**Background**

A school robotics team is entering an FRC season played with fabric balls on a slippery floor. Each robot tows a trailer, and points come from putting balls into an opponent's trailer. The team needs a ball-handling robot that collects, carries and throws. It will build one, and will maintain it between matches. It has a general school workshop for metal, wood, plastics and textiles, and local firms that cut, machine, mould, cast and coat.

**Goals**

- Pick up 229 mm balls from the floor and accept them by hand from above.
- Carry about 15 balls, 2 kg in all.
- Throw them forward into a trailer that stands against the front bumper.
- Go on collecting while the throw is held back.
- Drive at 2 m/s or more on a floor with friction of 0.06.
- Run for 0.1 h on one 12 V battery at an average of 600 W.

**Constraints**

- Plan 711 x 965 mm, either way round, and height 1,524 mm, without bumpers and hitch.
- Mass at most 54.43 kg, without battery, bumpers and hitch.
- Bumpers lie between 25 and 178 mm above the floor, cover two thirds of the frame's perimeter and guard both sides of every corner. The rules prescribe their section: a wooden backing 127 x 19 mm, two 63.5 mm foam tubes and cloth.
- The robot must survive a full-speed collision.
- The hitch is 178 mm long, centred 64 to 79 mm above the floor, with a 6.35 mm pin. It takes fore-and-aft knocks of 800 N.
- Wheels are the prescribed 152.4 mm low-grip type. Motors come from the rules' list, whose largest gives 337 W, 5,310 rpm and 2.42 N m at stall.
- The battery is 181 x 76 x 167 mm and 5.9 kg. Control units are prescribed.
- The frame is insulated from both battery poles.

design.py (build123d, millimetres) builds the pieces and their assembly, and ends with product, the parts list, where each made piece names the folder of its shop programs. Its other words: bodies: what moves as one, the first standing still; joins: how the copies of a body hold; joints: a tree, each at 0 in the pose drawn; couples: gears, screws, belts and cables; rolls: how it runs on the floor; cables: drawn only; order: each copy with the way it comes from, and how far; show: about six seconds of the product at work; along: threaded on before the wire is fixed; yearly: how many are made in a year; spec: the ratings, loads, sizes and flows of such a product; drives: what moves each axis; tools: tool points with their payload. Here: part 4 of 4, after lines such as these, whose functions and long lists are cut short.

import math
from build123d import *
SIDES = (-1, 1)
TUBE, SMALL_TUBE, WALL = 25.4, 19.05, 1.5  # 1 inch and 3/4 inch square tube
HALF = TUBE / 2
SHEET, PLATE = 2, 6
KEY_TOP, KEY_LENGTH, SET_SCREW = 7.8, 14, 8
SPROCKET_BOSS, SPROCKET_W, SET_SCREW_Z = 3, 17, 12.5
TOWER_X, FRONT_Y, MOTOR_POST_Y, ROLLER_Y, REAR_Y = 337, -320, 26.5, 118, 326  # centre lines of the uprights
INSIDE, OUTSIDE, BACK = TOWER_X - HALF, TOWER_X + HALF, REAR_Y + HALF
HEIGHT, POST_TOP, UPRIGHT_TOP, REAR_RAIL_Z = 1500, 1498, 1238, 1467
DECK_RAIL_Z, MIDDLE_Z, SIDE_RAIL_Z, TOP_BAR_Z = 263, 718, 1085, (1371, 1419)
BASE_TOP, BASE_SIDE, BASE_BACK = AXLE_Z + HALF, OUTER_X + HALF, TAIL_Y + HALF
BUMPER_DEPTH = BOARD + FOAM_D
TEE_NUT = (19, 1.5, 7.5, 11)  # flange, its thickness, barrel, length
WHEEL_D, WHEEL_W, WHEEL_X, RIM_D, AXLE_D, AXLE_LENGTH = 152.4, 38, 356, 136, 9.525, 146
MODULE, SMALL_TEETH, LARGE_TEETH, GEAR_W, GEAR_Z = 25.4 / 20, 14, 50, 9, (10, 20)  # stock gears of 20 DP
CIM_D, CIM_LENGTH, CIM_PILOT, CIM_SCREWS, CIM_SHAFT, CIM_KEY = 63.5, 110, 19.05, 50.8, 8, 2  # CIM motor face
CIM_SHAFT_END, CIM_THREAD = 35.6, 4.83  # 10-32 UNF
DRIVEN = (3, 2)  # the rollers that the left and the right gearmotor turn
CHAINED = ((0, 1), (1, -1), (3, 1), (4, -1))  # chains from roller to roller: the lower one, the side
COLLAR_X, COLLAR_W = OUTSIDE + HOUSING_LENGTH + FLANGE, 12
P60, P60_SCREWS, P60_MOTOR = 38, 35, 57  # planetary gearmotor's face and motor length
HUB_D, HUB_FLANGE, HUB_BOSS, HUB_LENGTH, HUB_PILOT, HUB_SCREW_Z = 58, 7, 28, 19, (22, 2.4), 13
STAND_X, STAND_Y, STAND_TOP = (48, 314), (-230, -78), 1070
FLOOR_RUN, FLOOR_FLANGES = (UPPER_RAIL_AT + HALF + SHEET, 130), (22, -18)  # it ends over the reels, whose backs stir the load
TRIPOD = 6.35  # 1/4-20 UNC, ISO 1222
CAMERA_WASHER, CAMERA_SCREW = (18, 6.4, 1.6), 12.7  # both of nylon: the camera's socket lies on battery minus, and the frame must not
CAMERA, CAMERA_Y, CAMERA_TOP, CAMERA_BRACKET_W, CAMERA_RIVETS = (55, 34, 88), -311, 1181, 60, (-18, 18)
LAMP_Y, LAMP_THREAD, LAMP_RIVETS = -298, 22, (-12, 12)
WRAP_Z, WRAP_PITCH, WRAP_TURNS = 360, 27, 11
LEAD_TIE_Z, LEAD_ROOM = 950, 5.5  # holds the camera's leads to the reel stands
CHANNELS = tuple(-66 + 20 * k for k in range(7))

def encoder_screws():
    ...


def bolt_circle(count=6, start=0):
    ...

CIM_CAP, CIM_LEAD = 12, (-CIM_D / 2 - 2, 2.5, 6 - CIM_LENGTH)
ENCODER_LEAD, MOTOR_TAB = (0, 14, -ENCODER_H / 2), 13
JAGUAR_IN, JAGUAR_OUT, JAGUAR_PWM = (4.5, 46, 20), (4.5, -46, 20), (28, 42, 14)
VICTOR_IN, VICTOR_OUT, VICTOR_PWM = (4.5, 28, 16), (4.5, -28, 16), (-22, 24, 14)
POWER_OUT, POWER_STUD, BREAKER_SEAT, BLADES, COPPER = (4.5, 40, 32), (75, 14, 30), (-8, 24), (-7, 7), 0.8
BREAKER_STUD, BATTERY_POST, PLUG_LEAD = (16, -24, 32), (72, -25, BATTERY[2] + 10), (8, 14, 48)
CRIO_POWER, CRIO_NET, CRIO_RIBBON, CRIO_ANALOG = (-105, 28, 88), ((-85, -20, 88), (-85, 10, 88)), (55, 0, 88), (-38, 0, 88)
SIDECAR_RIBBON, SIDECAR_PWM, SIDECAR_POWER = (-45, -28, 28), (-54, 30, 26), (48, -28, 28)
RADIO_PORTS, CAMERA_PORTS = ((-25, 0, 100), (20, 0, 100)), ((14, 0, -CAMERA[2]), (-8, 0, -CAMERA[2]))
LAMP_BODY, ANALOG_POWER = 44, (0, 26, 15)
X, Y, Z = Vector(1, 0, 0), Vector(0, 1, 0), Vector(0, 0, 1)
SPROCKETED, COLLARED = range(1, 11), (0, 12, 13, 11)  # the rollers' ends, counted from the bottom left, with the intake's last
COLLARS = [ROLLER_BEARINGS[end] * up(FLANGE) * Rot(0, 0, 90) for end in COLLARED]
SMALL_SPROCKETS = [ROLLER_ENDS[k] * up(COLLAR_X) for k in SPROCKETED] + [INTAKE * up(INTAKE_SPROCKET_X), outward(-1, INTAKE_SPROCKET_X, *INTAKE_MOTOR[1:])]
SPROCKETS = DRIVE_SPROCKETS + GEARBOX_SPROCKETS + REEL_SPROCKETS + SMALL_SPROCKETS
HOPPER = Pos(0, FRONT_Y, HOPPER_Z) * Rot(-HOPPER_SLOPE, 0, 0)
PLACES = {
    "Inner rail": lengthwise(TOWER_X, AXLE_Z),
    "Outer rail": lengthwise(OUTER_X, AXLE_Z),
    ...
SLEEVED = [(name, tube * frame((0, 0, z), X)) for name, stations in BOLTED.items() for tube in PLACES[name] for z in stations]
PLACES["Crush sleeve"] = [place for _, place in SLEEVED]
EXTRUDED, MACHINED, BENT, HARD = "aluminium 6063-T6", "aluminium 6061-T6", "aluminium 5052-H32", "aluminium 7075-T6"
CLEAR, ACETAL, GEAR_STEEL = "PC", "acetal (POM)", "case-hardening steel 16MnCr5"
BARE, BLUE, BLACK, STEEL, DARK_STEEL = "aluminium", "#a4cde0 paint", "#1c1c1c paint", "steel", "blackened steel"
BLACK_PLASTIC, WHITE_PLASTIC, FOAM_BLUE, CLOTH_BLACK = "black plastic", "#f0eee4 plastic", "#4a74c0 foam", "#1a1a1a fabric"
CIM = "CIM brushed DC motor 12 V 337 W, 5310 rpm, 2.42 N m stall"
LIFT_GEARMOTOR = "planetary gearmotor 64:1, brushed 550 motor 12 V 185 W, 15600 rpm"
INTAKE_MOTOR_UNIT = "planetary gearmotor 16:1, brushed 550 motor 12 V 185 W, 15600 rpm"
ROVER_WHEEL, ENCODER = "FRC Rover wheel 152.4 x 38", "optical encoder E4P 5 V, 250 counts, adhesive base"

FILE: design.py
BEARING_FR8, BEARING_FR6 = "flanged ball bearing FR8ZZ 12.7 x 28.575 x 7.94", "flanged ball bearing FR6ZZ 9.525 x 22.225 x 7.14"
BEARING_1614 = "ball bearing 1614ZZ 9.525 x 28.575 x 9.525"
JAGUAR, MAIN_BREAKER = "Jaguar speed controller 12 V 40 A with fan", "main circuit breaker 12 V 120 A with stop button"
POWER_UNIT, SIDECAR = "FRC power distribution board 12 V 120 A with 24 V, 12 V and 5 V supplies", "FRC digital sidecar board 12 V"
PITCH = {3: 0.5, CIM_THREAD: 0.794, 5: 0.8, 6: 1, TRIPOD: 1.27, AXLE_D: 1.5875, LAMP_THREAD: 1.5}


def made(folder, material, finish, **more):
    return {"folder": folder, "material": material, "finish": finish, **more}


def bought(what, material, finish, **more):
    return {"bought": what, "material": material, "finish": finish, **more}


def rivet(grip):
    return bought(f"blind rivet ISO 15977 4.8 x {8 if grip <= 4.5 else 12 if grip > 6 else 10}", BENT, BARE, grams=1, set=True)


def cable_tie_of(length, finish=BLACK_PLASTIC):
    return bought(f"nylon cable tie 4.8 x {length}", "PA6", finish, grams=round(length / 150), flexible=True)


def tapped(d, start, run, male=False):
    return {"male": male, "d": d, "pitch": PITCH[d], "from": start, "to": start + run}


def set_thread(z):
    return tapped(5, Vector(KEY_TOP, 0, z), (HUB_BOSS / 2 - KEY_TOP) * X)


GEARMOTOR_THREADS = [tapped(5, s * P60_SCREWS / 2 * X, -12 * Z) for s in SIDES]

# Set screws, and screws that go into a hub or a gearmotor, are set with medium thread lock; it is kept off the polycarbonate.
PIECES = {
    "Inner rail": made("inner_rail", EXTRUDED, BLUE),
    "Outer rail": made("outer_rail", EXTRUDED, BLUE),
    "Front tie": made("front_tie", EXTRUDED, BLUE),
    "Rear rail": made("rear_rail", MACHINED, BLUE),
    "Front upright": made("front_upright", EXTRUDED, BARE),
    "Motor post": made("motor_post", EXTRUDED, BARE),
    "Roller post": made("roller_post", EXTRUDED, BARE),
    "Post bridge": made("post_bridge", EXTRUDED, BARE),
    "Rear upright": made("rear_upright", EXTRUDED, BARE),
    "Rear cross rail": made("rear_cross_rail", EXTRUDED, BARE),
    "Rear centre post": made("rear_centre_post", EXTRUDED, BARE),
    "Intake post": made("intake_post", EXTRUDED, BARE),
    "Deck rail": made("deck_rail", EXTRUDED, BARE),
    "Deck front tube": made("deck_front_tube", EXTRUDED, BARE),
    "Deck rear tube": made("deck_rear_tube", EXTRUDED, BARE),
    "Outrigger leg": made("outrigger_leg", EXTRUDED, BARE),
    "Outrigger rail": made("outrigger_rail", EXTRUDED, BARE),
    "Outrigger tie": made("outrigger_tie", EXTRUDED, BARE),
    "Keel hanger": made("keel_hanger", EXTRUDED, BARE),
    "Keel": made("keel", EXTRUDED, BARE),
    "Nose post": made("nose_post", EXTRUDED, BARE),
    "Crush sleeve": made("crush_sleeve", MACHINED, BARE),
    "Deck": made("deck", CLEAR, "clear"),
    "Deck rivet": rivet(PLATE + WALL),
    "Wheel hub": bought(ROVER_WHEEL, "PC", BLACK_PLASTIC, grams=190),
    "Wheel tread": bought(ROVER_WHEEL, ACETAL, WHITE_PLASTIC, grams=150),
    "Wheel bearing outer": bought(BEARING_1614, "bearing steel 100Cr6", STEEL, grams=21),
    "Wheel bearing inner": bought(BEARING_1614, "bearing steel 100Cr6", STEEL, grams=8),
    "Inner axle spacer": made("inner_axle_spacer", MACHINED, BARE),
    "Centre axle spacer": made("centre_axle_spacer", MACHINED, BARE),
    "Outer axle spacer": made("outer_axle_spacer", MACHINED, BARE),
    "Front sprocket spacer": made("front_sprocket_spacer", ACETAL, BLACK_PLASTIC),
    "Rear sprocket spacer": made("rear_sprocket_spacer", ACETAL, BLACK_PLASTIC),
    "Wheel sprocket": made("wheel_sprocket", HARD, BARE),
    "Front wheel screw": {"bought": "ISO4762 M5x45"},
    "Rear wheel screw": {"bought": "ISO4762 M5x60"},
    "Wheel nut": {"bought": "ISO7040 M5"},
    "Axle bolt": bought("socket cap screw 3/8-16 UNC x 5 3/4", "alloy steel 42CrMo4", DARK_STEEL, grams=88, threads=[tapped(AXLE_D, -AXLE_LENGTH * Z, 32 * Z, male=True)]),
    "Axle nut": bought("nylon-insert lock nut 3/8-16 UNC", "mild steel S235", STEEL, grams=8, threads=[tapped(AXLE_D, 0 * Z, 8.5 * Z)]),
    "Gearbox motor plate": made("gearbox_motor_plate", MACHINED, BARE, threads=[tapped(3, Vector(at), PLATE * Z) for at in encoder_screws()]),
    "Gearbox housing": made("gearbox_housing", EXTRUDED, BARE),
    "Gearbox output plate": made("gearbox_output_plate", MACHINED, BARE),
    "Small bearing outer": bought(BEARING_FR6, "bearing steel 100Cr6", STEEL, grams=9),
    "Small bearing inner": bought(BEARING_FR6, "bearing steel 100Cr6", STEEL, grams=4),
    "Output bearing outer": bought(BEARING_FR8, "bearing steel 100Cr6", STEEL, grams=15),
    "Output bearing inner": bought(BEARING_FR8, "bearing steel 100Cr6", STEEL, grams=7),
    "CIM motor stator": bought(CIM, "mild steel S235", BLACK, grams=760, threads=[tapped(CIM_THREAD, s * CIM_SCREWS / 2 * Y, -10 * Z) for s in SIDES]),
    "CIM motor end cap": bought(CIM, "aluminium A380", BARE, grams=90),
    "CIM motor rotor": bought(CIM, "steel C45", STEEL, grams=425),
    "Motor screw": bought("button head screw 10-32 UNF x 1/2 with nylon patch", "alloy steel 42CrMo4", DARK_STEEL, grams=2.5, threads=[tapped(CIM_THREAD, 0 * Z, -12.7 * Z, male=True)]),
    "Motor key": bought("parallel key 2 x 2 x 10", "steel C45", STEEL),
    "Motor pinion": bought("spur gear 20 DP, 14 teeth, 8 keyed bore", GEAR_STEEL, DARK_STEEL, grams=15),
    "Pinion ring": bought("push-on retaining ring for an 8 shaft", "spring steel", DARK_STEEL, grams=0.2, flexible=True),
    "Gearbox dowel": {"bought": "ISO2338 6x36"},
    "Cluster shaft": made("cluster_shaft", "steel C45", STEEL),
    # The large gears are the stock light ones, which keep the robot under the rules' mass limit
    "Cluster gear": bought("spur gear 20 DP, 50 teeth, hard anodised, 3/8 hexagon bore", HARD, "grey anodised aluminium", grams=58),
    "Cluster pinion": bought("spur gear 20 DP, 14 teeth, 3/8 hexagon bore", GEAR_STEEL, DARK_STEEL, grams=14),
    "Gearbox shaft": made("gearbox_shaft", "steel C45", STEEL),
    "Reel gearbox shaft": made("reel_gearbox_shaft", "steel C45", STEEL),
    "Output gear": bought("spur gear 20 DP, 50 teeth, hard anodised, 12.7 keyed bore", HARD, "grey anodised aluminium", grams=56),
    "Gear key": bought("parallel key 3.175 x 3.175 x 8", "steel C45", STEEL),
    "Encoder plate": made("encoder_plate", BENT, BARE),
    "Encoder plate screw": {"bought": "ISO7380 M3x8"},
    "Encoder body": bought(ENCODER, "PC", BLACK_PLASTIC, grams=6),
    "Encoder wheel": bought(ENCODER, ACETAL, WHITE_PLASTIC, grams=2, flexible=True),
    "Case bolt": {"bought": "ISO4762 M5x45"},
    "Case nut": {"bought": "ISO7040 M5"},
    "Gearbox mount bolt": {"bought": "ISO4762 M5x70"},
    "Gearbox mount nut": {"bought": "ISO7040 M5"},
    "Drive sprocket": bought("sprocket ANSI 35, 15 teeth, 12.7 keyed bore", HARD, BARE, grams=32, threads=[set_thread(SET_SCREW_Z)]),
    "Gearbox sprocket": bought("sprocket ANSI 35, 26 teeth, 12.7 keyed bore", HARD, BARE, grams=66, threads=[set_thread(SET_SCREW_Z)]),
    "Reel sprocket": bought("sprocket ANSI 35, 15 teeth, 12.7 keyed bore", HARD, BARE, grams=32, threads=[set_thread(SET_SCREW_Z)]),
    "Roller sprocket": bought("sprocket ANSI 25, 18 teeth, 12.7 keyed bore", HARD, "black anodised aluminium", grams=23, threads=[set_thread(SET_SCREW_Z)]),
    "Sprocket key": bought("parallel key 3.175 x 3.175 x 14", "steel C45", STEEL),
    "Sprocket set screw": {"bought": "ISO4026 M5x8"},
    "Front chain": bought("roller chain ANSI 35, 74 links", "steel C45", DARK_STEEL, grams=225),
    "Rear chain": bought("roller chain ANSI 35, 102 links", "steel C45", DARK_STEEL, grams=310),
    "Drive guard": made("drive_guard", BENT, BLUE),
    "Guard screw": {"bought": "ISO7380 M5x35"},
    "Guard nut": {"bought": "ISO7040 M5"},
    "Roller tube": made("roller_tube", MACHINED, BARE),
    "Roller sleeve": bought("foam grip tube 63.5 x 37 x 576", "foam", "black foam", grams=60),
    "Intake tube": made("intake_tube", MACHINED, BARE),
    "Intake sleeve": bought("finned rubber brush sleeve 76 x 37 x 496", "rubber EPDM", "black rubber", grams=260),
    "Roller plug": made("roller_plug", "HDPE", "#4a68a0 plastic"),
    "Plug pin": bought("spring pin ISO 8752 4 x 10", "spring steel", DARK_STEEL, grams=0.6),
    "Roller pin": bought("spring pin ISO 8752 4 x 40", "spring steel", DARK_STEEL, grams=2.6),
    "Roller shaft": made("roller_shaft", HARD, BARE),
    "Intake shaft": made("intake_shaft", HARD, BARE),
    "Bearing housing": made("bearing_housing", MACHINED, "#f0eee4 paint"),
    "Intake bearing housing": made("intake_bearing_housing", MACHINED, BARE),
    "Roller bearing outer": bought(BEARING_FR8, "bearing steel 100Cr6", STEEL, grams=15),
    "Roller bearing inner": bought(BEARING_FR8, "bearing steel 100Cr6", STEEL, grams=7),
    "Roller collar": bought("set screw shaft collar 12.7, black", MACHINED, "black anodised aluminium", grams=16, threads=[set_thread(COLLAR_W / 2)]),
    "Top roller collar": bought("set screw shaft collar 12.7, plain", MACHINED, BARE, grams=16, threads=[set_thread(COLLAR_W / 2)]),
    "Reel collar": bought("set screw shaft collar 12.7, black", MACHINED, "black anodised aluminium", grams=16, threads=[set_thread(COLLAR_W / 2)]),
    "Collar set screw": {"bought": "ISO4026 M5x8"},
    "Roller chain": bought("roller chain ANSI 25, 56 links", "steel C45", DARK_STEEL, grams=48),
    "Chain spreader": made("chain_spreader", "HDPE", WHITE_PLASTIC),
    "Spreader tether": cable_tie_of(300),
    "Lift gearmotor case": bought(LIFT_GEARMOTOR, MACHINED, BARE, grams=280, threads=GEARMOTOR_THREADS),
    "Lift gearmotor can": bought(LIFT_GEARMOTOR, "steel DC01", DARK_STEEL, grams=220),
    "Lift gearmotor output": bought(LIFT_GEARMOTOR, "steel C45", STEEL, grams=100),
    "Steady block": made("steady_block", MACHINED, BARE),
    "Steady bush": bought("oil-impregnated flanged bush 12.7 x 15.875 x 12.7", "sintered bronze", "bronze", grams=7),
    "Lift motor screw": {"bought": "ISO4762 M5x55"},
    "Hub": made("hub", MACHINED, BARE, threads=[set_thread(HUB_SCREW_Z), *[tapped(5, p, HUB_FLANGE * Z) for p in bolt_circle()]]),
    "Hub key": bought("parallel key 3.175 x 3.175 x 14", "steel C45", STEEL),
    "Hub set screw": {"bought": "ISO4026 M5x8"},
    "Lift sprocket": made("lift_sprocket", HARD, BARE),
    "Lift sprocket screw with thread lock": {"bought": "ISO7380 M5x10"},
    "Lift chain": bought("roller chain ANSI 25, 80 links", "steel C45", DARK_STEEL, grams=68),
    "Intake motor bracket": made("intake_motor_bracket", BENT, BARE),
    "Bracket screw": {"bought": "ISO7380 M5x40"},
    "Bracket nut": {"bought": "ISO7040 M5"},
    "Intake gearmotor case": bought(INTAKE_MOTOR_UNIT, MACHINED, BARE, grams=210, threads=GEARMOTOR_THREADS),
    "Intake gearmotor can": bought(INTAKE_MOTOR_UNIT, "steel DC01", DARK_STEEL, grams=220),
    "Intake gearmotor output": bought(INTAKE_MOTOR_UNIT, "steel C45", STEEL, grams=60),
    "Intake motor screw": {"bought": "ISO7380 M5x12"},
    "Intake chain": bought("roller chain ANSI 25, 54 links", "steel C45", DARK_STEEL, grams=46),
    "Controller": bought("cRIO-FRC controller 24 V 20 W with analogue and digital modules", "aluminium A380", "#dcdad0 paint", grams=1380),
    "Analog breakout board": bought("FRC analog breakout board 12 V", "FR4", "green plastic", grams=25),
    "Jaguar speed controller": bought(JAGUAR, "PC-ABS", "#8c8a80 plastic", grams=195),
    "Jaguar lamp": bought(JAGUAR, "PC", "#ff6a20 plastic", grams=1),
    "Victor speed controller": bought("Victor 884 speed controller 12 V 40 A with fan", "PC-ABS", BLACK_PLASTIC, grams=115),
    "Digital sidecar board": bought(SIDECAR, "FR4", "green plastic", grams=75),
    "Digital sidecar case": bought(SIDECAR, "PC-ABS", "#3558a8 plastic", grams=50),
    "Power distribution board": bought(POWER_UNIT, "FR4", "green plastic", grams=380),
    "Power distribution case": bought(POWER_UNIT, "PC-ABS", "#3558a8 plastic", grams=120),
    "Plus bus": bought(POWER_UNIT, "copper", "copper", grams=45),
    "Minus bus": bought(POWER_UNIT, "copper", "copper", grams=145),
    "Channel link": bought(POWER_UNIT, "copper", "copper", grams=4),
    "Branch breaker": bought("self-resetting blade circuit breaker 12 V 40 A", "bakelite", BLACK_PLASTIC, grams=14),
    "Victor branch breaker": bought("self-resetting maxi blade circuit breaker 12 V 20 A", "bakelite", BLACK_PLASTIC, grams=14),
    "Small channel link": bought(POWER_UNIT, "copper", "copper", grams=4),
    "Small branch breaker": bought("self-resetting blade circuit breaker 12 V 20 A", "bakelite", BLACK_PLASTIC, grams=7),
    "Wireless bridge": bought("wireless network bridge 802.11n 12 V 1 A", "ABS", "#c8c8c4 plastic", grams=170),
    "Main breaker": bought(MAIN_BREAKER, "PBT-GF30", BLACK_PLASTIC, grams=130),
    "Main breaker stop button": bought(MAIN_BREAKER, "PBT-GF30", "red plastic", grams=2),
    "Battery plug": bought("two-pole battery connector 120 A, mated pair with mounting foot", "PC", "red plastic", grams=90),
    "Battery tray": made("battery_tray", BENT, BARE),
    "Battery": bought("sealed lead-acid battery 12 V 18 Ah", "ABS", "#26262a plastic", grams=5900),
    "Terminal boot": bought("insulating rubber boot for a battery terminal", "rubber EPDM", "black rubber", grams=2),
    "Battery strap": bought("webbing strap 25 with cam buckle", "fabric", "black fabric", grams=40),
    "Deck screw": {"bought": "ISO4762 M4x16"},
    "Deck nut": {"bought": "ISO10511 M4"},
    "Middle front tube": made("middle_front_tube", EXTRUDED, BLUE),
    "Middle side tube": made("middle_side_tube", EXTRUDED, BLUE),
    "Middle cross tube": made("middle_cross_tube", EXTRUDED, BLUE),
    "Stand post": made("stand_post", EXTRUDED, BLUE),
    "Gearbox post": made("gearbox_post", EXTRUDED, BLUE),
    "Ramp bearer": made("ramp_bearer", EXTRUDED, BLUE),
    "Spine post": made("spine_post", EXTRUDED, BLUE),
    "Spine": made("spine", EXTRUDED, BLUE),
    "Side rail": made("side_rail", EXTRUDED, BLUE),
    "Frame bolt": {"bought": "ISO4762 M6x65"},
    "Frame packing washer": {"bought": "ISO7089 M6"},
    "Frame nut": {"bought": "ISO7040 M6"},
    "Kick strip": made("kick_strip", EXTRUDED, BARE),
    "Strip rivet": rivet(2 * WALL),
    "Lamp plate": made("lamp_plate", BENT, BARE),
    "Lamp plate rivet": rivet(SHEET + WALL),
    "Signal lamp": bought("robot signal light, amber LED 12 V, 22 mm panel mount", "PC", "#f08a14 plastic", grams=55, threads=[tapped(LAMP_THREAD, 0 * Z, -14 * Z, male=True)]),
    "Signal lamp nut": bought("ring nut M22 x 1.5", "PA6", BLACK_PLASTIC, grams=3, threads=[tapped(LAMP_THREAD, 0 * Z, 6 * Z)]),
    "Ramp": made("ramp", CLEAR, "clear"),
    "Ramp rivet": rivet(SHEET + WALL),
    "Ramp apron": made("ramp_apron", CLEAR, "clear"),
    "Apron foot rivet": rivet(SHEET + WALL),
    "Ramp lip rivet": rivet(2 * SHEET),
    "Bearing plate": made("bearing_plate", MACHINED, BLUE),
    "Bearing plate bolt": {"bought": "ISO4762 M5x40"},
    "Bearing plate washer": {"bought": "ISO7089 M5"},
    "Bearing plate nut": {"bought": "ISO7040 M5"},
    "Reel bearing outer": bought(BEARING_FR8, "bearing steel 100Cr6", STEEL, grams=15),
    "Reel bearing inner": bought(BEARING_FR8, "bearing steel 100Cr6", STEEL, grams=7),
    "Reel shaft": made("reel_shaft", HARD, BARE),
    "Reel spacer": made("reel_spacer", MACHINED, BARE),
    "Reel disc": made("reel_disc", "plywood", "plywood"),
    "Disc screw": {"bought": "ISO4762 M5x25"},
    "Disc washer": {"bought": "ISO7089 M5"},
    "Rung": made("rung", "PVC", WHITE_PLASTIC),
    "Rung rod": {"bought": "ROD M6x180"},
    "Rung washer": {"bought": "ISO7089 M6"},
    "Rung nut": {"bought": "ISO7040 M6"},
    "Grip band": bought("latex band 12 x 2", "rubber NR", "#f06428 rubber", grams=10),
    "Reel tie": cable_tie_of(530, WHITE_PLASTIC),
    "Motor tie": cable_tie_of(300, WHITE_PLASTIC),
    "Reel chain": bought("roller chain ANSI 35, 68 links", "steel C45", DARK_STEEL, grams=207),
    "Hopper brace": made("hopper_brace", EXTRUDED, BARE),
    "Upper rail": made("upper_rail", EXTRUDED, BARE),
    "Hopper floor": made("hopper_floor", CLEAR, "clear"),
    "Floor rivet": rivet(SHEET + WALL),
    "Camera bracket": made("camera_bracket", BENT, BARE),
    "Camera rivet": rivet(SHEET + WALL),
    "Camera": bought("Axis 206 network camera 5 V 2.5 W", "ABS", WHITE_PLASTIC, grams=177, threads=[tapped(TRIPOD, 0 * Z, -12 * Z)]),
    "Camera washer": bought("insulating nylon washer 6.4 x 18 x 1.6", "PA6", WHITE_PLASTIC, grams=0.4),
    "Camera screw": bought("insulating nylon button head screw 1/4-20 UNC x 1/2", "PA6", BLACK_PLASTIC, grams=0.6, threads=[tapped(TRIPOD, 0 * Z, -CAMERA_SCREW * Z, male=True)]),
    "Top spigot": made("top_spigot", EXTRUDED, BARE),
    "Top post": made("top_post", EXTRUDED, BLACK),
    "Top bar": made("top_bar", EXTRUDED, BLACK),
    "Rear edge strip": made("rear_edge_strip", EXTRUDED, BLACK),
    "Side wall": made("side_wall", CLEAR, "clear"),
    "Hopper wall": made("hopper_wall", CLEAR, "clear"),
    "Top trim": made("top_trim", BENT, BLACK),
    "Side wall rivet": rivet(SHEET + WALL),
    "Trim rivet": rivet(2 * SHEET + WALL),
    "Spigot rivet": rivet(2 * SHEET + 2 * WALL),
    "Rear wall": made("rear_wall", CLEAR, "clear"),
    "Rear wall rivet": rivet(SHEET + WALL),
    "Turn guide": made("turn_guide", CLEAR, "clear"),
    "Hood": made("hood", CLEAR, "clear"),
    "Lane divider": made("lane_divider", CLEAR, "clear"),
    "Divider rivet": rivet(SHEET + WALL),
    "Corner strip": bought("self-adhesive corner angle 9 x 9 x 1, 1282 long", "PVC", BLACK_PLASTIC, grams=30),
    "Corner tie": cable_tie_of(160, WHITE_PLASTIC),
    "Tie mount": bought("self-adhesive cable tie mount 25 x 25", "PA6", WHITE_PLASTIC, grams=1.5),
    "Turn guide rivet": rivet(2 * SHEET),
    "Front wall": made("front_wall", CLEAR, "clear"),
    "Low front rail": made("low_front_rail", BENT, BLACK),
    "Front wall screw": {"bought": "ISO7380 M5x35"},
    "Low rail screw": {"bought": "ISO7380 M5x40"},
    "Front wall nut": {"bought": "ISO7040 M5"},
    "Lift guide foam": bought("pool noodle, PE foam tube 63.5 x 662", "foam", FOAM_BLUE, grams=50),
    "Long foam pad": bought("pool noodle, PE foam tube 63.5 x 258", "foam", FOAM_BLUE, grams=20),
    "Short foam pad": bought("pool noodle, PE foam tube 63.5 x 150", "foam", FOAM_BLUE, grams=12),
    "Wall tie": cable_tie_of(300),
    "Post tie": cable_tie_of(300),
    "Lead tie": cable_tie_of(160, WHITE_PLASTIC),
    "Pad tie": cable_tie_of(300),
    "White pad tie": cable_tie_of(300, WHITE_PLASTIC),
    "Spiral wrap": bought("spiral wrap band for cables, black PE, 11 wide", "HDPE", BLACK_PLASTIC, grams=13, flexible=True),
    "Hitch spacer": made("hitch_spacer", "mild steel S235", BLACK),
    "Hitch channel": made("hitch_channel", EXTRUDED, BARE),
    "Hitch bolt": {"bought": "ISO4762 M6x70"},
    "Hitch nut": {"bought": "ISO7040 M6"},
    "Hitch pin": bought("hitch pin 6.35 x 41 with pull ring and cross hole", "steel C45", STEEL, grams=18),
    "Hitch pin clip": bought("R-clip 1.8 for a 6.35 pin", "spring steel", STEEL, grams=2, flexible=True),
    "Side bumper board": made("side_bumper_board", "plywood", BLACK),
    "Corner foam": bought("PE foam block 127 x 83 x 19", "foam", FOAM_BLUE, grams=5),
    "Side bumper foam": bought("pool noodle, PE foam tube 63.5 x 790", "foam", FOAM_BLUE, grams=58),
    "Side bumper cover": made("side_bumper_cover", "fabric", CLOTH_BLACK),
    "End bumper board": made("end_bumper_board", "plywood", BLACK),
    "Mirrored end bumper board": made("mirrored_end_bumper_board", "plywood", BLACK),
    "End bumper foam": bought("pool noodle, PE foam tube 63.5 x 203", "foam", FOAM_BLUE, grams=15),
    "End bumper cover": made("end_bumper_cover", "fabric", CLOTH_BLACK),
    "Staple": bought("upholstery staple 10 x 10", "mild steel S235", DARK_STEEL, grams=0.1),
    "Tee nut": bought("pronged tee nut M6 x 11", "steel DC01", STEEL, grams=4, threads=[tapped(6, 0 * Z, -TEE_NUT[3] * Z)]),
    "Bumper bolt": bought("wing screw DIN 316 M6 x 40 with nylon patch", "mild steel S235", STEEL, grams=18, threads=[tapped(6, 0 * Z, -40 * Z, male=True)]),
}


# ---------------------------------------------------------------- Bodies, joints and drives

def copies(name, *numbers):
    """The named copies of a piece, counted from 0; all of them if none is named."""
    return [f"{name}-{k + 1}" for k in numbers or range(len(PLACES[name]))]


def one(name, k=0):
    return f"{name}-{k + 1}"


def share(k, parts, *names):
    """The k-th of so many equal parts of the copies of each piece."""
    return [copy for name in names for n in [len(PLACES[name]) // parts] for copy in copies(name)[k * n:(k + 1) * n]]


def place_of(copy):
    name, _, number = copy.rpartition("-")
    return PLACES[name][int(number) - 1]


def keyed(kind, *numbers):
    return copies(f"{kind} key", *numbers) + copies(f"{kind} set screw", *numbers)


def wheel_parts(k):
    end = ("Front", "Rear")[k % 2]
    return share(k, 4, "Wheel hub", "Wheel tread", "Wheel bearing outer", "Wheel sprocket", "Wheel nut") + share(k // 2, 2, f"{end} sprocket spacer", f"{end} wheel screw")


SHAFTS = copies("Roller shaft") + copies("Intake shaft")
TUBES = copies("Roller tube") + copies("Intake tube")
OUTPUT_SHAFTS = copies("Gearbox shaft") + copies("Reel gearbox shaft")
ROLLER_COLLARS = copies("Roller collar") + copies("Top roller collar")


def small_sprocket(n):
    """A roller sprocket with its key and set screw."""
    return [one("Roller sprocket", n), *keyed("Sprocket", len(SPROCKETS) - len(SMALL_SPROCKETS) + n)]


def end_parts(end):
    """What is on a roller's shaft outside the bearing."""
    if end in COLLARED:
        return [ROLLER_COLLARS[COLLARED.index(end)], one("Collar set screw", COLLARED.index(end))]
    return small_sprocket(SPROCKETED.index(end))


def end_sprocket(k, s):
    return end_parts(2 * k + (s > 0))[0]


INTAKE_SPROCKET, INTAKE_MOTOR_SPROCKET = [small_sprocket(len(SPROCKETED) + n) for n in (0, 1)]


def roller_parts(k):
    parts = [SHAFTS[k], TUBES[k], *share(k, 7, "Roller plug", "Plug pin", "Roller pin", "Roller bearing inner"), *end_parts(2 * k), *end_parts(2 * k + 1)]
    return parts + ([one("Roller sleeve", k)] if k < 6 else ["Intake sleeve-1", *INTAKE_SPROCKET])


def reel_parts(k):
    first = len(COLLARS) + 2 * k
    return (share(k, 2, "Reel shaft", "Reel spacer", "Reel tie", "Reel disc", "Disc screw", "Disc washer", "Rung", "Rung rod", "Rung washer", "Rung nut", "Reel sprocket", "Reel collar", "Reel bearing inner")
            + share(k + 1, 3, "Hub", "Hub key", "Hub set screw") + keyed("Sprocket", 6 + k) + copies("Collar set screw", first, first + 1) + ["Grip band-1"] * k)


def output_parts(k):
    sprockets = share(k, 2, "Drive sprocket") + keyed("Sprocket", 2 * k, 2 * k + 1) if k < 2 else [one("Gearbox sprocket", k - 2), *keyed("Sprocket", k + 2)]
    return [OUTPUT_SHAFTS[k]] + share(k, 4, "Output gear", "Gear key", "Encoder wheel", "Output bearing inner") + copies("Small bearing inner", 3 * k + 1) + sprockets


HANDS = ("left", "right")
WHEEL_NAMES = [f"{hand} {end}" for hand in HANDS for end in ("front wheel", "drive")]
GEARBOX_NAMES = [f"{hand} {job}" for job in ("drive", "reel") for hand in HANDS]
ROLLER_NAMES = ["bottom roller", "second roller", "lift", "feeder", "fifth roller", "top roller", "intake"]
BODIES = {
    **{name: wheel_parts(k) for k, name in enumerate(WHEEL_NAMES)},
    **{name: roller_parts(k) for k, name in enumerate(ROLLER_NAMES)},
    **{f"{hand} reel": reel_parts(k) for k, hand in enumerate(HANDS)},
    **{f"{name} output": output_parts(k) for k, name in enumerate(GEARBOX_NAMES)},
    **{f"{name} cluster": share(k, 4, "Cluster shaft", "Cluster gear", "Cluster pinion") + copies("Small bearing inner", 3 * k, 3 * k + 2) for k, name in enumerate(GEARBOX_NAMES)},
    **{f"{name} rotor": share(k, 4, "CIM motor rotor", "Motor pinion", "Motor key", "Pinion ring") for k, name in enumerate(GEARBOX_NAMES)},
    **{f"{ROLLER_NAMES[n]} gearmotor": share(k, 2, "Lift gearmotor output", "Lift sprocket", "Lift sprocket screw with thread lock") + [one("Hub", k), *keyed("Hub", k)] for k, n in enumerate(DRIVEN)},
    "intake gearmotor": ["Intake gearmotor output-1", *INTAKE_MOTOR_SPROCKET],
}
JOINTS = [{"name": name, "type": "hinge", "on": "frame", "moves": name, "at": place_of(parts[0]).position, "axis": X} for name, parts in BODIES.items()]
JOINTS.append({"name": "trailer pivot", "type": "hinge", "on": "frame", "moves": "hitch pin", "at": place_of("Hitch pin-1").position, "axis": Z})


def belted(follows, drive, follower, driver, belt):
    return {"follows": follows, "drive": drive, "between": [follower, driver], "belt": belt}


def geared(follows, drive, follower, driver):
    return {"follows": follows, "drive": drive, "between": [follower, driver], "ratio": -LARGE_TEETH / SMALL_TEETH}


COUPLES = []
for k, hand in enumerate(HANDS):
    COUPLES += [
        belted(f"{hand} drive output", f"{hand} drive", one("Drive sprocket", 2 * k + 1), one("Wheel sprocket", 2 * k + 1), one("Rear chain", k)),
        belted(f"{hand} front wheel", f"{hand} drive output", one("Wheel sprocket", 2 * k), one("Drive sprocket", 2 * k), one("Front chain", k)),
        belted(f"{hand} reel output", f"{hand} reel", one("Gearbox sprocket", k), one("Reel sprocket", k), one("Reel chain", k)),
        belted(f"{ROLLER_NAMES[DRIVEN[k]]} gearmotor", ROLLER_NAMES[DRIVEN[k]], one("Lift sprocket", k), end_sprocket(DRIVEN[k], SIDES[k]), one("Lift chain", k))]
for k, name in enumerate(GEARBOX_NAMES):
    COUPLES += [geared(f"{name} cluster", f"{name} output", one("Cluster pinion", k), one("Output gear", k)),
                geared(f"{name} rotor", f"{name} cluster", one("Motor pinion", k), one("Cluster gear", k))]
for chain, follower, driver in ((1, 1, 2), (0, 0, 1), (2, 4, 3), (3, 5, 4)):
    sprockets = [end_sprocket(n, CHAINED[chain][1]) for n in (follower, driver)]
    COUPLES.append(belted(ROLLER_NAMES[follower], ROLLER_NAMES[driver], *sprockets, one("Roller chain", chain)))
COUPLES.append(belted("intake gearmotor", "intake", INTAKE_MOTOR_SPROCKET[0], INTAKE_SPROCKET[0], "Intake chain-1"))

# Overall ratios: wheels 18.7, reels 7.4, lift and feeder 17.5, intake 16. Peak torques are those at 40 A, less the losses of gears and chains.
# The small motors' 20 A breakers pass that for two or three seconds only, and open on a jam before the winding is hot.
DRIVES = [
    *[{"joint": name, "by": share(k, 4, "CIM motor stator", "CIM motor rotor"), "brake": False,
       **({"rated": 6, "peak": 11.5, "speed": 1700} if k < 2 else {"rated": 2.3, "peak": 4.6, "speed": 4320})} for k, name in enumerate(GEARBOX_NAMES)],
    *[{"joint": ROLLER_NAMES[n], "by": share(k, 2, "Lift gearmotor case", "Lift gearmotor output"), "rated": 1, "peak": 3.2, "speed": 5360, "brake": False} for k, n in enumerate(DRIVEN)],
    {"joint": "intake", "by": ["Intake gearmotor case-1", "Intake gearmotor output-1"], "rated": 0.7, "peak": 2.5, "speed": 5850, "brake": False},
]


# ---------------------------------------------------------------- Joins

def joined(how, many, few):
    """Each copy of the first piece with the copy of the second on its side."""
    many, few = (copies(v) if isinstance(v, str) else v for v in (many, few))
    return [[copy, few[k * len(few) // len(many)], how] for k, copy in enumerate(many)]


STAND_POSTS = [copy for k in (0, 1) for copy in share(k, 2, "Stand post", "Gearbox post")]  # inner front, inner rear, outer front, outer rear
HOUSINGS = copies("Bearing housing") + copies("Intake bearing housing")
BOARDS = copies("Side bumper board") + ["End bumper board-1", *copies("Mirrored end bumper board"), "End bumper board-2"]
JOINS = [
    # TIG welds
    *[join for pair in (
        ("Inner rail", "Front tie"), ("Outer rail", "Front tie"), ("Inner rail", "Rear rail"), ("Outer rail", "Rear rail"),
        ("Front upright", "Inner rail"), ("Motor post", "Inner rail"), ("Roller post", "Inner rail"), ("Intake post", "Inner rail"), ("Rear upright", "Rear rail"), ("Rear upright", "Inner rail"),
        ("Rear upright", ["Rear cross rail-1"]), ("Rear upright", ["Rear cross rail-2"]), ("Rear centre post", "Rear rail"), ("Rear centre post", ["Rear cross rail-1"]),
        ("Deck rail", "Front upright"), ("Deck rail", "Motor post"), ("Deck rail", "Intake post"), ("Front upright", "Deck front tube"),
        ("Post bridge", "Motor post"), ("Post bridge", "Roller post"),
        ("Motor post", "Deck rear tube"), ("Outrigger leg", "Outer rail"), ("Outrigger leg", "Outrigger rail"), ("Outrigger tie", "Outrigger rail"), ("Outrigger tie", "Deck rail"),
        ("Keel hanger", "Deck rear tube"), ("Keel", "Keel hanger"), ("Nose post", "Keel"),
        ("Middle side tube", "Middle front tube"), ("Middle side tube", ["Middle cross tube-1"]), ("Middle side tube", ["Middle cross tube-2"]),
        (STAND_POSTS[::2], ["Middle cross tube-1"]), (STAND_POSTS[1::2], ["Middle cross tube-2"]),
        (STAND_POSTS[::2], copies("Ramp bearer", 0, 2)), (STAND_POSTS[1::2], copies("Ramp bearer", 1, 3)), ("Spine post", ["Middle cross tube-2"]), ("Spine", "Spine post"),
        ("Hopper brace", "Upper rail"), ("Top post", ["Top bar-1"]), ("Top post", ["Top bar-2"]),
    ) for join in joined("weld", *pair)],
    *[join for pair in (
        ("Wheel bearing outer", "Wheel hub"), ("Gearbox dowel", "Gearbox motor plate"), ("Steady bush", "Steady block"), ([copy for k in range(4) for copy in copies("Small bearing inner", 3 * k, 3 * k + 2)], "Cluster shaft"),
        ("Small bearing outer", [copy for k in range(4) for copy in copies("Gearbox motor plate", k, k) + copies("Gearbox output plate", k)]),
        ("Output bearing outer", "Gearbox output plate"), ("Reel bearing outer", "Bearing plate"), ("Roller bearing outer", HOUSINGS),
        (HOUSINGS, 6 * copies("Roller post") + copies("Intake post", 1, 0)), ("Roller plug", TUBES), ("Plug pin", TUBES), ("Roller pin", SHAFTS),
        ("Roller sleeve", "Roller tube"), ("Intake sleeve", "Intake tube"),
        # Tee nuts hold by their prongs, breakers and breakout plug into spring contacts, and the boots are stretched on
        ("Tee nut", BOARDS), ("Victor branch breaker", "Power distribution board"),
        ("Branch breaker", "Power distribution board"), ("Small branch breaker", "Power distribution board"), ("Analog breakout board", "Controller"),
        ("Terminal boot", "Battery"),
    ) for join in joined("press", *pair)],
    *[join for pair in (("Encoder body", "Encoder plate"), ("Corner strip", "Side wall"), ("Tie mount", "Front upright")) for join in joined("glue", *pair)],
    *[join for pair in (("Encoder wheel", OUTPUT_SHAFTS), ("Pinion ring", "CIM motor rotor"), ("Hitch pin clip", "Hitch pin")) for join in joined("clamp", *pair)],
    *[join for pair in (
        ("Spreader tether", "Chain spreader"), ("Spreader tether", copies("Roller post", *[s > 0 for _, s in CHAINED])), ("Reel tie", "Rung"),
        ("Motor tie", copies("CIM motor stator", 2, 3)), ("Corner tie", "Rear upright"), ("White pad tie", ["Short foam pad-2"]), ("White pad tie", ["Front upright-1"]),
        ("Wall tie", copies("Lift guide foam", 0, 1)), ("Wall tie", "Side wall"), ("Post tie", ["Lift guide foam-3"]), ("Post tie", "Rear wall"), ("Lead tie", STAND_POSTS[::4]),
        ("Pad tie", copies("Long foam pad") + ["Short foam pad-1"]), ("Pad tie", copies("Motor post") + ["Spine-1", "Keel-1", "Nose post-1"]),
        # The wrap holds by its own spring, the strap by its cam buckle, and the grip band by a knot that isn't drawn
        ("Spiral wrap", "Front upright"), ("Battery strap", "Battery"), ("Battery strap", "Deck"), (copies("Rung", 3, 4, 5), "Grip band"),
    ) for join in joined("tie", *pair)],
]


# ---------------------------------------------------------------- Order of assembly

def put(what, way, travel, **more):
    return [{"put": copies(what) if isinstance(what, str) else what, "from": way, "travel": travel, **more}]


def fit(what, travel, way=Z):
    """Each copy comes along its own axis; those that come the same way share a step."""
    steps = {}
    for copy in copies(what) if isinstance(what, str) else what:
        turned_way = (Location((0, 0, 0), place_of(copy).orientation) * Pos(way)).position
        steps.setdefault(tuple(round(v, 6) for v in turned_way), []).append(copy)
    return [{"put": same, "from": list(direction), "travel": travel} for direction, same in steps.items()]


def singly(what, travel):
    return [step for copy in (copies(what) if isinstance(what, str) else what) for step in fit([copy], travel)]


def sleeves(*tubes):
    return [one("Crush sleeve", k) for k, (name, _) in enumerate(SLEEVED) if name in tubes]


def in_place(what, how):
    # "wound": a chain is laid on open and closed by its connecting link; "tied": the strap is buckled
    return [{"put": [copy], "in_place": how} for copy in copies(what)]


def group(name, steps):
    return [{"group": name, "steps": steps}]


def first(*names):
    return [{"put": list(names)}]


def bearing(kind, k, travel=20):
    rings = [one(f"{kind} bearing outer", k), one(f"{kind} bearing inner", k)]
    return put(rings, fit(rings[:1], travel)[0]["from"], travel)


def axis_of(copy):
    return Vector(fit([copy], 0)[0]["from"])


def wheel_steps(k):
    end, way = ("Front", "Rear")[k % 2], axis_of(one("Wheel hub", k))
    return group(f"wheel {k + 1}", [
        *first(*share(k, 4, "Wheel hub", "Wheel tread")), *bearing("Wheel", 2 * k), *put([one("Centre axle spacer", k)], way, 40), *bearing("Wheel", 2 * k + 1),
        *put([one(f"{end} sprocket spacer", k // 2)], way, 30), *put([one("Wheel sprocket", k)], way, 30), *fit(share(k // 2, 2, f"{end} wheel screw"), 70), *fit(share(k, 4, "Wheel nut"), 20),
        *put([one("Outer axle spacer", k)], way, 40),
    ]) + fit([one("Inner axle spacer", k)], 32) + put([f"@wheel {k + 1}"], -Z, 160) + fit([one("Axle bolt", k)], 160) + fit([one("Axle nut", k)], 25)


def gearbox_steps(k):
    way, of = axis_of(one("Gearbox housing", k)), lambda *names: share(k, 4, *names)
    sprockets, numbers = (share(k, 2, "Drive sprocket"), (2 * k, 2 * k + 1)) if k < 2 else ([one("Gearbox sprocket", k - 2)], (k + 2,))
    return [
        *group(f"output plate {k + 1}", first(*of("Gearbox output plate")) + bearing("Small", 3 * k + 2) + bearing("Output", k)),
        *group(f"gearbox {k + 1}", [
            *first(*of("Gearbox motor plate")), *bearing("Small", 3 * k), *bearing("Small", 3 * k + 1), *fit(of("Gearbox dowel"), 15),
            *put(of("CIM motor stator", "CIM motor end cap", "CIM motor rotor"), -way, 50), *fit(of("Motor screw"), 30),
            *fit(of("Pinion ring")[:1], 30), *fit(of("Motor key"), 10, X), *fit(of("Motor pinion"), 30), *fit(of("Pinion ring")[1:], 30),
            *fit([OUTPUT_SHAFTS[k]], 45), *fit(of("Cluster shaft"), 45), *fit(of("Cluster gear"), 85), *fit(of("Cluster pinion"), 85), *fit(of("Gear key"), 70), *fit(of("Output gear"), 70), *fit(of("Gearbox housing"), 85),
            *put([f"@output plate {k + 1}"], way, 60), *fit(of("Case bolt"), 85), *fit(of("Case nut"), 20),
            *put(of("Encoder plate"), -way, 120), *fit(of("Encoder plate screw"), 120), *put(of("Encoder body", "Encoder wheel"), -way, 120),
            *fit(copies("Sprocket key", *numbers), 10, X), *[step for copy in sprockets for step in put([copy], way, 50)], *fit(copies("Sprocket set screw", *numbers), 20),
        ]),
        *put([f"@gearbox {k + 1}"], *((Z, 1300) if k < 2 else (-way, 200))), *singly(of("Gearbox mount bolt"), 90), *singly(of("Gearbox mount nut"), 20),
    ]


def onto_shaft(parts):
    """A collar and its screw, or a sprocket over its key and then its screw."""
    hub, *key, screw = parts
    return fit(key, 10, X) * len(key) + fit([hub], 25) + fit([screw], 14)


def roller_steps(k):
    """One arm holds the roller between the posts while the other pushes its shaft in up to the sprocket or collar."""
    cover = one("Roller sleeve", k) if k < 6 else "Intake sleeve-1"
    steps = group(f"roller {k + 1}", first(TUBES[k]) + fit([cover], 600) + fit(share(k, 7, "Roller plug"), 30) + fit(share(k, 7, "Plug pin"), 30))
    if k < 6:
        steps += group(f"shaft {k + 1}", first(SHAFTS[k]) + onto_shaft(end_parts(2 * k + 1))) + put([f"@roller {k + 1}"], Z, 1350) + put([f"@shaft {k + 1}"], X, 900)
    else:
        sprocket, key, screw = INTAKE_SPROCKET
        steps += (group("intake shaft", first(SHAFTS[k]) + fit([key], 10, X)) + put([f"@roller {k + 1}"], Z, 1350) + put([sprocket], -Z, 260) + put(["@intake shaft"], -X, 900)
                  + bearing("Roller", 2 * k + 1, 25) + fit([screw], 14) + onto_shaft(end_parts(2 * k + 1)))
    return steps + fit([one("Roller pin", k)], 60) + onto_shaft(end_parts(2 * k))


def plate_steps(n, way, travel):
    """A bearing plate with its bearing. Its washers lie on the slots: under the nuts of an inner plate, under the bolts of an outer one."""
    washers, bolts, nuts = [share(n, 4, f"Bearing plate {name}") for name in ("washer", "bolt", "nut")]
    return (group(f"bearing plate {n + 1}", first(one("Bearing plate", n)) + bearing("Reel", n, 10)) + put([f"@bearing plate {n + 1}"], way, travel)
            + (fit(washers, 10) + singly(bolts, 45) if n % 2 else singly(bolts, 45) + fit(washers, 10, -Z)) + singly(nuts, 9))


def reel_steps(k):
    """The reel is built on its keyed shaft at the bench, lowered between the stands and slid into its inner bearing."""
    way, of = axis_of(one("Reel shaft", k)), lambda *names: share(k, 2, *names)
    collars = [[one("Reel collar", n), one("Collar set screw", len(COLLARS) + n)] for n in (2 * k, 2 * k + 1)]
    steps = []
    for n in (2 * k, 2 * k + 1):
        steps += group(f"disc {n + 1}", first(one("Reel disc", n)) + fit([one("Hub", n + 2)], 20) + fit(share(n, 4, "Disc washer"), 10) + fit(share(n, 4, "Disc screw"), 30))
    steps += group(f"cage {k + 1}", first(f"@disc {2 * k + 1}") + fit(of("Rung"), 30) + put([f"@disc {2 * k + 2}"], way, 30) + fit(of("Rung washer"), 10)
                   + fit(of("Rung rod"), 180) + fit(of("Rung nut"), 25))
    steps += group(f"reel {k + 1}", [
        *first(*of("Reel shaft")), *fit(share(k + 1, 3, "Hub key"), 10, X), *put([f"@cage {k + 1}"], way, 280), *fit(share(k + 1, 3, "Hub set screw"), 14),
        *fit([one("Sprocket key", 6 + k)], 10, X), *put(of("Reel sprocket"), way, 60), *fit([one("Sprocket set screw", 6 + k)], 14), *put(of("Reel spacer"), way, 40),
        *put(collars[0][:1], -way, 30), *fit(collars[0][1:], 14)])
    return plate_steps(2 * k, Z, 500) + steps + [{"put": [f"@reel {k + 1}"], "path": [12 * way, 600 * Z]}] + plate_steps(2 * k + 1, way, 40) + onto_shaft(collars[1])


def frame_bolt_steps(start, end, way):
    return put(copies("Frame packing washer")[start:end], way, 30) + fit(copies("Frame bolt")[start:end], 75) + singly(copies("Frame nut")[start:end], 15)


ORDER = [
    *first("Rear rail-1"), *put("Inner rail", Z, 40), *put("Outer rail", Z, 40), *put("Front tie", Z, 40),
    *[step for name in ("Front upright", "Motor post", "Roller post", "Rear upright", "Intake post", "Outrigger leg") for step in put(name, Z, 1450)],
    *put("Post bridge", Z, 1000), *put("Deck rail", Z, 1300), *put("Deck front tube", -Y, 60), *put("Deck rear tube", Z, 1300), *put("Outrigger rail", Z, 1300), *put("Outrigger tie", Z, 1300),
    *put("Keel hanger", -Z, 220), *put("Keel", -Z, 140), *put("Nose post", -Z, 180), *put("Rear cross rail", Y, 40), *put("Rear centre post", Y, 40),
    *put("Top spigot", Z, 60), *fit(sleeves("Outer rail", "Front tie", "Deck rear tube", "Front upright", "Motor post", "Deck rail", "Deck front tube", "Outrigger rail"), 28),
    *[step for k in range(4) for step in wheel_steps(k)],
    *fit(HOUSINGS, 40), *[step for k in range(13) for step in bearing("Roller", k)],
    *[step for k in range(7) for step in roller_steps(k)], *put("Chain spreader", Y, 60), *in_place("Roller chain", "wound"),
    *group("electrics", [
        *first("Deck-1"),
        *[step for name in ("Controller", "Analog breakout board", "Victor speed controller", "Wireless bridge", "Battery plug", "Battery tray") for step in put(name, Z, 110)],
        *put(share(0, 1, "Digital sidecar case", "Digital sidecar board"), Z, 110),
        *put(share(0, 1, "Power distribution case", "Power distribution board", "Plus bus", "Minus bus", "Channel link", "Small channel link"), Z, 110),
        *put("Branch breaker", Z, 110), *put("Victor branch breaker", Z, 110), *put("Small branch breaker", Z, 110),
        *[step for k in range(4) for step in put(share(k, 4, "Jaguar speed controller", "Jaguar lamp"), Z, 110)], *put(["Main breaker-1", "Main breaker stop button-1"], Z, 110),
        *fit("Deck screw", 120), *fit("Deck nut", 20)]),
    *put(["@electrics"], Z, 1300), *fit("Deck rivet", 20),
    *group("intake drive", first("Intake gearmotor case-1", "Intake gearmotor can-1", "Intake gearmotor output-1") + put("Intake motor bracket", -X, 70) + fit("Intake motor screw", 40)
           + onto_shaft(INTAKE_MOTOR_SPROCKET)),
    *put(["@intake drive"], Z, 1300), *fit("Bracket screw", 45), *singly("Bracket nut", 20),
    *gearbox_steps(0), *gearbox_steps(1), *in_place("Intake chain", "wound"), *in_place("Front chain", "wound"), *in_place("Rear chain", "wound"),
    *put("Drive guard", Z, 60), *fit("Guard screw", 40), *singly("Guard nut", 20),
    *[step for k, s in enumerate(SIDES) for step in (
        *put(share(k, 2, "Lift gearmotor case", "Lift gearmotor can", "Lift gearmotor output"), -s * X, 100),
        *group(f"steady {k + 1}", first(one("Steady block", k)) + fit([one("Steady bush", k)], 20)), *put([f"@steady {k + 1}"], s * X, 60), *fit(share(k, 2, "Lift motor screw"), 60),
        *group(f"lift sprocket {k + 1}", first(one("Hub", k)) + fit([one("Lift sprocket", k)], 10) + fit(share(k, 2, "Lift sprocket screw with thread lock"), 15)),
        *fit([one("Hub key", k)], 10, X), *put([f"@lift sprocket {k + 1}"], s * X, 40), *fit([one("Hub set screw", k)], 14))],
    *in_place("Lift chain", "wound"),
    *group("middle frame", [
        *first("Middle front tube-1"), *put("Middle side tube", Z, 40), *put("Middle cross tube", Z, 40), *put(STAND_POSTS, Z, 40), *put("Spine post", Z, 40),
        *put("Ramp bearer", Z, 350), *put("Spine", Z, 50), *singly(sleeves("Middle front tube", "Middle side tube", "Stand post", "Gearbox post"), 26)]),
    *put(["@middle frame"], Z, 820), *frame_bolt_steps(0, 4, Z),
    *put("Kick strip", Z, 40), *put("Rear edge strip", Z, 40), *fit("Strip rivet", 20), *put("Lamp plate", Z, 40), *fit("Lamp plate rivet", 20), *fit("Signal lamp", 60), *fit("Signal lamp nut", 50),
    *put("Ramp apron", Z, 750), *fit("Apron foot rivet", 20), *put("Ramp", Z, 750), *fit("Ramp rivet", 20), *fit("Ramp lip rivet", 20),
    *gearbox_steps(2), *gearbox_steps(3), *reel_steps(0), *reel_steps(1), *in_place("Reel chain", "wound"), *in_place("Grip band", "wound"),
    *put("Side rail", Z, 450), *fit(sleeves("Side rail"), 28), *frame_bolt_steps(4, 8, Z),
    *put(["Long foam pad-3"], Y, 150), *put("Lane divider", Y, 450), *fit("Divider rivet", 20),
    *group("camera", first("Camera bracket-1") + put("Camera washer", -Z, 20) + put("Camera", -Z, 20) + fit("Camera screw", 20)),
    *group("hopper", first("Upper rail-1") + fit("Hopper brace", 40, -Y) + fit(sleeves("Hopper brace"), 28) + fit("Hopper floor", 40) + fit("Floor rivet", 20) + put(["@camera"], -Y, 80) + fit("Camera rivet", 20)),
    *put(["@hopper"], Z, 450), *frame_bolt_steps(8, 12, -Z),
    *group("top gate", first("Top post-1") + put("Top bar", X, 20) + put(["Top post-2"], X, 20)), *put(["@top gate"], Z, 60),
    {"put": copies("Turn guide"), "path": [100 * Z, 120 * Y]}, *put("Lift guide foam", Z, 1300), {"put": copies("Hood"), "path": [-60 * Y, 720 * Z]},
    *put("Rear wall", Y, 30), *fit("Rear wall rivet", 20), *fit("Turn guide rivet", 20),
    *put("Side wall", Y, 260), *[step for k, s in enumerate(SIDES) for name in ("Hopper wall", "Top trim") for step in put([one(name, k)], s * X, 30)],
    *fit("Side wall rivet", 20), *fit("Trim rivet", 20), *fit("Spigot rivet", 20), *put("Corner strip", Y, 20), *fit("Tie mount", 20),
    *put(["Long foam pad-1", "Short foam pad-2"], -X, 120), *put(["Long foam pad-2"], X, 120), *put(["Long foam pad-4", "Short foam pad-1"], -Z, 250),
    *[step for name in ("Spreader tether", "Wall tie", "Post tie", "Pad tie", "White pad tie", "Lead tie", "Corner tie", "Reel tie", "Motor tie") for step in in_place(name, "tied")],
    *in_place("Spiral wrap", "wound"),

    *put("Front wall", -Y, 30), *put("Low front rail", -Y, 30), *fit("Front wall screw", 45), *fit("Low rail screw", 45),
    *[{"put": [nut], "path": [40 * Y, -60 * Z, math.copysign(450, place_of(nut).position.X) * X]} for nut in share(0, 2, "Front wall nut")], *fit(share(1, 2, "Front wall nut"), 20),
    *group("battery", first("Battery-1") + fit("Terminal boot", 20)), {"put": ["@battery"], "path": [170 * Z, -50 * Y, 500 * X]}, *in_place("Battery strap", "tied"),
    *put("Hitch spacer", Y, 40), *put("Hitch channel", Y, 40), *fit("Hitch bolt", 80), *fit("Hitch nut", 20), *fit("Hitch pin", 50), *put("Hitch pin clip", Y, 20),
]
STAPLES = [share(k, 4, "Staple") for k in (0, 1)] + [share(k, 8, "Staple") for k in (4, 5, 6, 7)]
for k, (kind, n, parts) in enumerate([("Side", n, 2) for n in range(2)] + [("End", n, 4) for n in range(4)]):
    board, foam = BOARDS[k], [one("Corner foam", n)] * (kind == "Side") + share(n, parts, f"{kind} bumper foam")
    ORDER += group(f"bumper {k + 1}", first(board) + fit(share(k, 6, "Tee nut"), 20) + [step for copy in foam for step in put([copy], axis_of(board), 70)]
                   + fit([one(f"{kind} bumper cover", n)], 100) + fit(STAPLES[k], 15))
    ORDER += put([f"@bumper {k + 1}"], axis_of(board), 100) + fit(share(k, 6, "Bumper bolt"), 42)


# ---------------------------------------------------------------- Cables

MAIN_LEAD, MOTOR_LEAD, SMALL_LEAD, SIGNAL_LEAD, NETWORK_LEAD = 8, 3.5, 2.2, 2.5, LEAD_ROOM  # 6, 12 and 18 AWG; three or four cores; Cat 5
POLES = ((1, "red rubber"), (-1, "black rubber"))


def cable(d, finish, *route, bend=10):
    """A cable along a line of corners, each rounded to so many diameters or as far as its legs allow."""
    route = [Vector(p) for p in route]
    legs = [b - a for a, b in zip(route, route[1:])]
    room = [leg.length * (0.9 if k in (0, len(legs) - 1) else 0.48) for k, leg in enumerate(legs)]
    points = [(route[0], legs[0])]
    for k, (before, after) in enumerate(zip(legs, legs[1:])):
        cut = min(bend * d * math.tan(math.radians(before.get_angle(after)) / 2), room[k], room[k + 1])
        points += [(route[k + 1] - before.normalized() * cut, before), (route[k + 1] + after.normalized() * cut, after)]
    return {"d": d, "finish": finish, "through": [["frame", at, way.normalized()] for at, way in points + [(route[-1], legs[-1])]]}


def arch(d, finish, start, end, z, *over, bend=10):
    """Up from one terminal, across at the height z and down to the other."""
    return cable(d, finish, start, *[(x, y, z) for x, y, *_ in map(tuple, (start, *over, end))], end, bend=bend)


def terminal(name, at, k=0, aside=(0, 0, 0)):
    return (PLACES[name][k] * Pos(Vector(at) + aside)).position


def pole(name, at, p, k=0):
    return terminal(name, (p * at[0], *at[1:]), k)


def branch(channel, p, row=-1):
    return pole("Power distribution board", (POWER_OUT[0], row * POWER_OUT[1], POWER_OUT[2]), p) + CHANNELS[channel] * X


def stud(p):
    return terminal("Power distribution board", (POWER_STUD[0], -p * POWER_STUD[1], POWER_STUD[2]))


def plug_lead(p, half):
    """Each pole runs straight through the plug, from the battery's half (1) to the robot's (-1)."""
    return terminal("Battery plug", (p * PLUG_LEAD[0], half * PLUG_LEAD[1], PLUG_LEAD[2]))


def header(k):
    return terminal("Digital sidecar board", SIDECAR_PWM, aside=8 * k * X)


def cim_lead(k, p):
    return terminal("CIM motor end cap", (CIM_LEAD[0], p * SIDES[k % 2] * (1 if k < 2 else -1) * CIM_LEAD[1], CIM_LEAD[2]), k)


def motor_tab(name, p, k=0):
    return terminal(name, (0, p * MOTOR_TAB, -P60_MOTOR - 7), k)


JAGUARS, VICTORS = "Jaguar speed controller", "Victor speed controller"
CONTROLLERS = [(JAGUARS, 0), (JAGUARS, 1), (VICTORS, 0), (VICTORS, 1), (VICTORS, 2), (JAGUARS, 2), (JAGUARS, 3)]  # in the order of their channels
FEED_Z, PWM_Z, PWM_HEADER = (398, 352, 338, 338, 338, 342, 370), (408, 378, 362, 352, 332, 332, 340), (4, 3, 2, 1, 0, 13, 12)
STAND_LEAD = Vector(STAND_X[0], STAND_Y[0] - HALF - LEAD_ROOM / 2)
WRAP_FOOT, WRAP_HEAD = WRAP_Z - 26, WRAP_Z + WRAP_PITCH * WRAP_TURNS + 26

# Rails. 12 V, 120 A: battery, plug, main breaker (its button stops everything), distribution board; 6 AWG.
#   12 V, 12 AWG: channels 1, 2, 6 and 7, of 40 A each, to the Jaguars; channels 3 to 5, of 20 A each, to the Victors and their small motors.
#   24 V, 1.5 A: the board's boost supply, to the controller.  12 V, 2 A: to the wireless bridge.  5 V, 3 A: to the camera.
#   12 V, 20 A each: to the digital sidecar and the analog breakout, which measures the battery; all 18 AWG.
# Motors. Jaguar 1: left reel, 2: left drive, 3: right drive, 4: right reel. Victor 1: intake, 2: feeder, 3: lift.
#   Each controller has a PWM lead from the sidecar, and brakes by shorting its motor.
# Sensors. Four encoders and the signal lamp: sidecar. Sidecar: 37-way cable to the controller. Camera and bridge: its two network ports.
# Each lead ends in a crimped lug, a plug or a spring terminal; only the lead is drawn
CABLES = [
    arch(MAIN_LEAD, POLES[0][1], pole("Battery", BATTERY_POST, 1), plug_lead(1, 1), 515),
    arch(MAIN_LEAD, POLES[1][1], pole("Battery", BATTERY_POST, -1), plug_lead(-1, 1), 495),
    arch(MAIN_LEAD, POLES[0][1], plug_lead(1, -1), terminal("Main breaker", BREAKER_STUD), 415, bend=5),
    arch(MAIN_LEAD, POLES[0][1], terminal("Main breaker", (-BREAKER_STUD[0], -BREAKER_STUD[1], BREAKER_STUD[2])), stud(1), 385, bend=5),
    arch(MAIN_LEAD, POLES[1][1], plug_lead(-1, -1), stud(-1), 440, (225, -100), (35, -106), bend=4),
    arch(MAIN_LEAD, "grey rubber", terminal("Controller", CRIO_RIBBON), terminal("Digital sidecar board", SIDECAR_RIBBON), 415),
    arch(NETWORK_LEAD, "grey rubber", terminal("Controller", CRIO_NET[0]), terminal("Wireless bridge", RADIO_PORTS[1]), 455),
    cable(NETWORK_LEAD, "#f06428 rubber", terminal("Camera", CAMERA_PORTS[0]), (CAMERA_PORTS[0][0], CAMERA_Y, 1050), STAND_LEAD + 985 * Z, STAND_LEAD + 620 * Z,
          terminal("Controller", CRIO_NET[1], aside=110 * Z), terminal("Controller", CRIO_NET[1])),
]
for k, (name, n) in enumerate(CONTROLLERS):
    feed, signal = (JAGUAR_IN, JAGUAR_PWM) if name == JAGUARS else (VICTOR_IN, VICTOR_PWM)
    CABLES += [arch(MOTOR_LEAD, colour, branch(k, p), pole(name, feed, p, n), FEED_Z[k] + 2.5 * p, *[(10, -135), (10, -230)] * (k > 4), bend=5) for p, colour in POLES]
    CABLES.append(arch(SIGNAL_LEAD, "white rubber", header(PWM_HEADER[k]), terminal(name, signal, n), PWM_Z[k], bend=5))
for p, colour in POLES:
    CABLES += [arch(SMALL_LEAD, colour, branch(channel, p, 1), terminal(name, at, aside=2 * p * X), z + 2 * p, *[(x + 2 * p, y) for x, y in over]) for channel, name, at, z, over in (
        (0, "Wireless bridge", RADIO_PORTS[0], 470, ()), (2, "Controller", CRIO_POWER, 425, ()), (4, "Analog breakout board", ANALOG_POWER, 440, ()),
        (5, "Digital sidecar board", SIDECAR_POWER, 460, [(-15, -130)]))]
    port, lamp, tab = terminal("Camera", CAMERA_PORTS[1], aside=1.5 * p * X), terminal("Signal lamp", (4 * p, 0, -LAMP_BODY)), motor_tab("Intake gearmotor can", -p)
    CABLES += [
        cable(SMALL_LEAD, colour, port, port - 40 * Z, *[(1.2 * p - STAND_LEAD.X, STAND_LEAD.Y, z) for z in (985, 640)], branch(6, p, 1) + 200 * Z, branch(6, p, 1)),
        cable(SMALL_LEAD, colour, lamp, lamp - 60 * Z, header(8) + (0, 2 * p, 190), header(8) + 2 * p * Y),
        cable(MOTOR_LEAD, colour, out := pole(VICTORS, VICTOR_OUT, p), (out.X, out.Y, 376), (tab.X + 15 + 2 * p, tab.Y, 376), tab + (15 + 2 * p) * X, tab, bend=3.5)]
    for k, s in enumerate(SIDES):
        out, tab = pole(VICTORS, VICTOR_OUT, p, k + 1), motor_tab("Lift gearmotor can", p, k)
        CABLES.append(cable(MOTOR_LEAD, colour, out, (out.X, out.Y, 490), (out.X + 20, tab.Y, tab.Z), tab))
        CABLES.append(arch(MOTOR_LEAD, colour, pole(JAGUARS, JAGUAR_OUT, p, k + 1), cim_lead(k, p), 420 + 2.5 * p, bend=8))
        out, lead, x, y = pole(JAGUARS, JAGUAR_OUT, s * p, 3 * k), cim_lead(k + 2, p), s * (INSIDE - 2), FRONT_Y + 2 * p
        CABLES.append(cable(MOTOR_LEAD, colour, out, (out.X, out.Y, WRAP_FOOT - 2 * p), (x, y, WRAP_FOOT - 2 * p), (x, y, WRAP_HEAD - 2 * p), (x, FRONT_Y + 40, WRAP_HEAD - 2 * p),
                            (s * (OUTSIDE + 35), FRONT_Y + 45, WRAP_HEAD - 2 * p), (s * (OUTSIDE + 65), FRONT_Y + 100, MIDDLE_Z - 2 * p), (lead.X, lead.Y, MIDDLE_Z - 2 * p), lead, bend=4))
for k, s in enumerate(SIDES):
    drive, reel, low, high = terminal("Encoder body", ENCODER_LEAD, k), terminal("Encoder body", ENCODER_LEAD, k + 2), header(5 + 6 * k), header(6 + 4 * k)
    x, y = s * TOWER_X, FRONT_Y + HALF + 1.6
    CABLES += [
        cable(SIGNAL_LEAD, "grey rubber", drive, drive - 24 * Y, (s * INSIDE, drive.Y - 24, 410), (low.X, low.Y + 8, 410), low, bend=6),
        cable(SIGNAL_LEAD, "grey rubber", reel, (reel.X, -250, reel.Z), (x, y, 760), (x, y, WRAP_FOOT + 4), (x, -240, WRAP_FOOT + 4), (s * 300, -225, 445), (high.X, high.Y, 445), high, bend=4)]


product = {
    "name": "FRC competition ball-handling robot",
    "yearly": 1,
    "pieces": PIECES,
    "bodies": {"frame": [], **BODIES, "hitch pin": ["Hitch pin-1", "Hitch pin clip-1"]},
    "joins": JOINS,
    "joints": JOINTS,
    "couples": COUPLES,
    "drives": DRIVES,
    "rolls": {"along": [0, -1, 0], "wheels": [[name, one("Wheel tread", k)] for k, name in enumerate(WHEEL_NAMES)]},
    "tools": [{"on": "Hopper floor-1", "at": (HOPPER * Pos(0, sum(FLOOR_RUN) / 2, HALF + SHEET)).position, "payload_kg": 2}],
    "order": ORDER,
    "cables": CABLES,
    "show": [
        {"move": {"roll": 700, "intake": 1080, "lift": 720}, "seconds": 2, "steady": True},
        {"move": {"roll": 900, "intake": 1620, "lift": 1440, "feeder": 720, "left reel": -360, "right reel": -360}, "seconds": 1.5, "steady": True},
        {"move": {"lift": 2160, "feeder": 1800, "left reel": -1800, "right reel": -1800}, "seconds": 1.5, "steady": True},
        {"move": {"roll": 0}, "seconds": 1.5},
    ],
    # The mass is an estimate: the rules' limit of 54.4 kg, with 6 kg of battery and 7 kg of bumpers and hitch
    "spec": {"grams": 67000, "size": [2 * (BASE_SIDE + BUMPER_DEPTH), None, HEIGHT], "volts": 12, "watts": 600, "run_hours": 0.1},
}
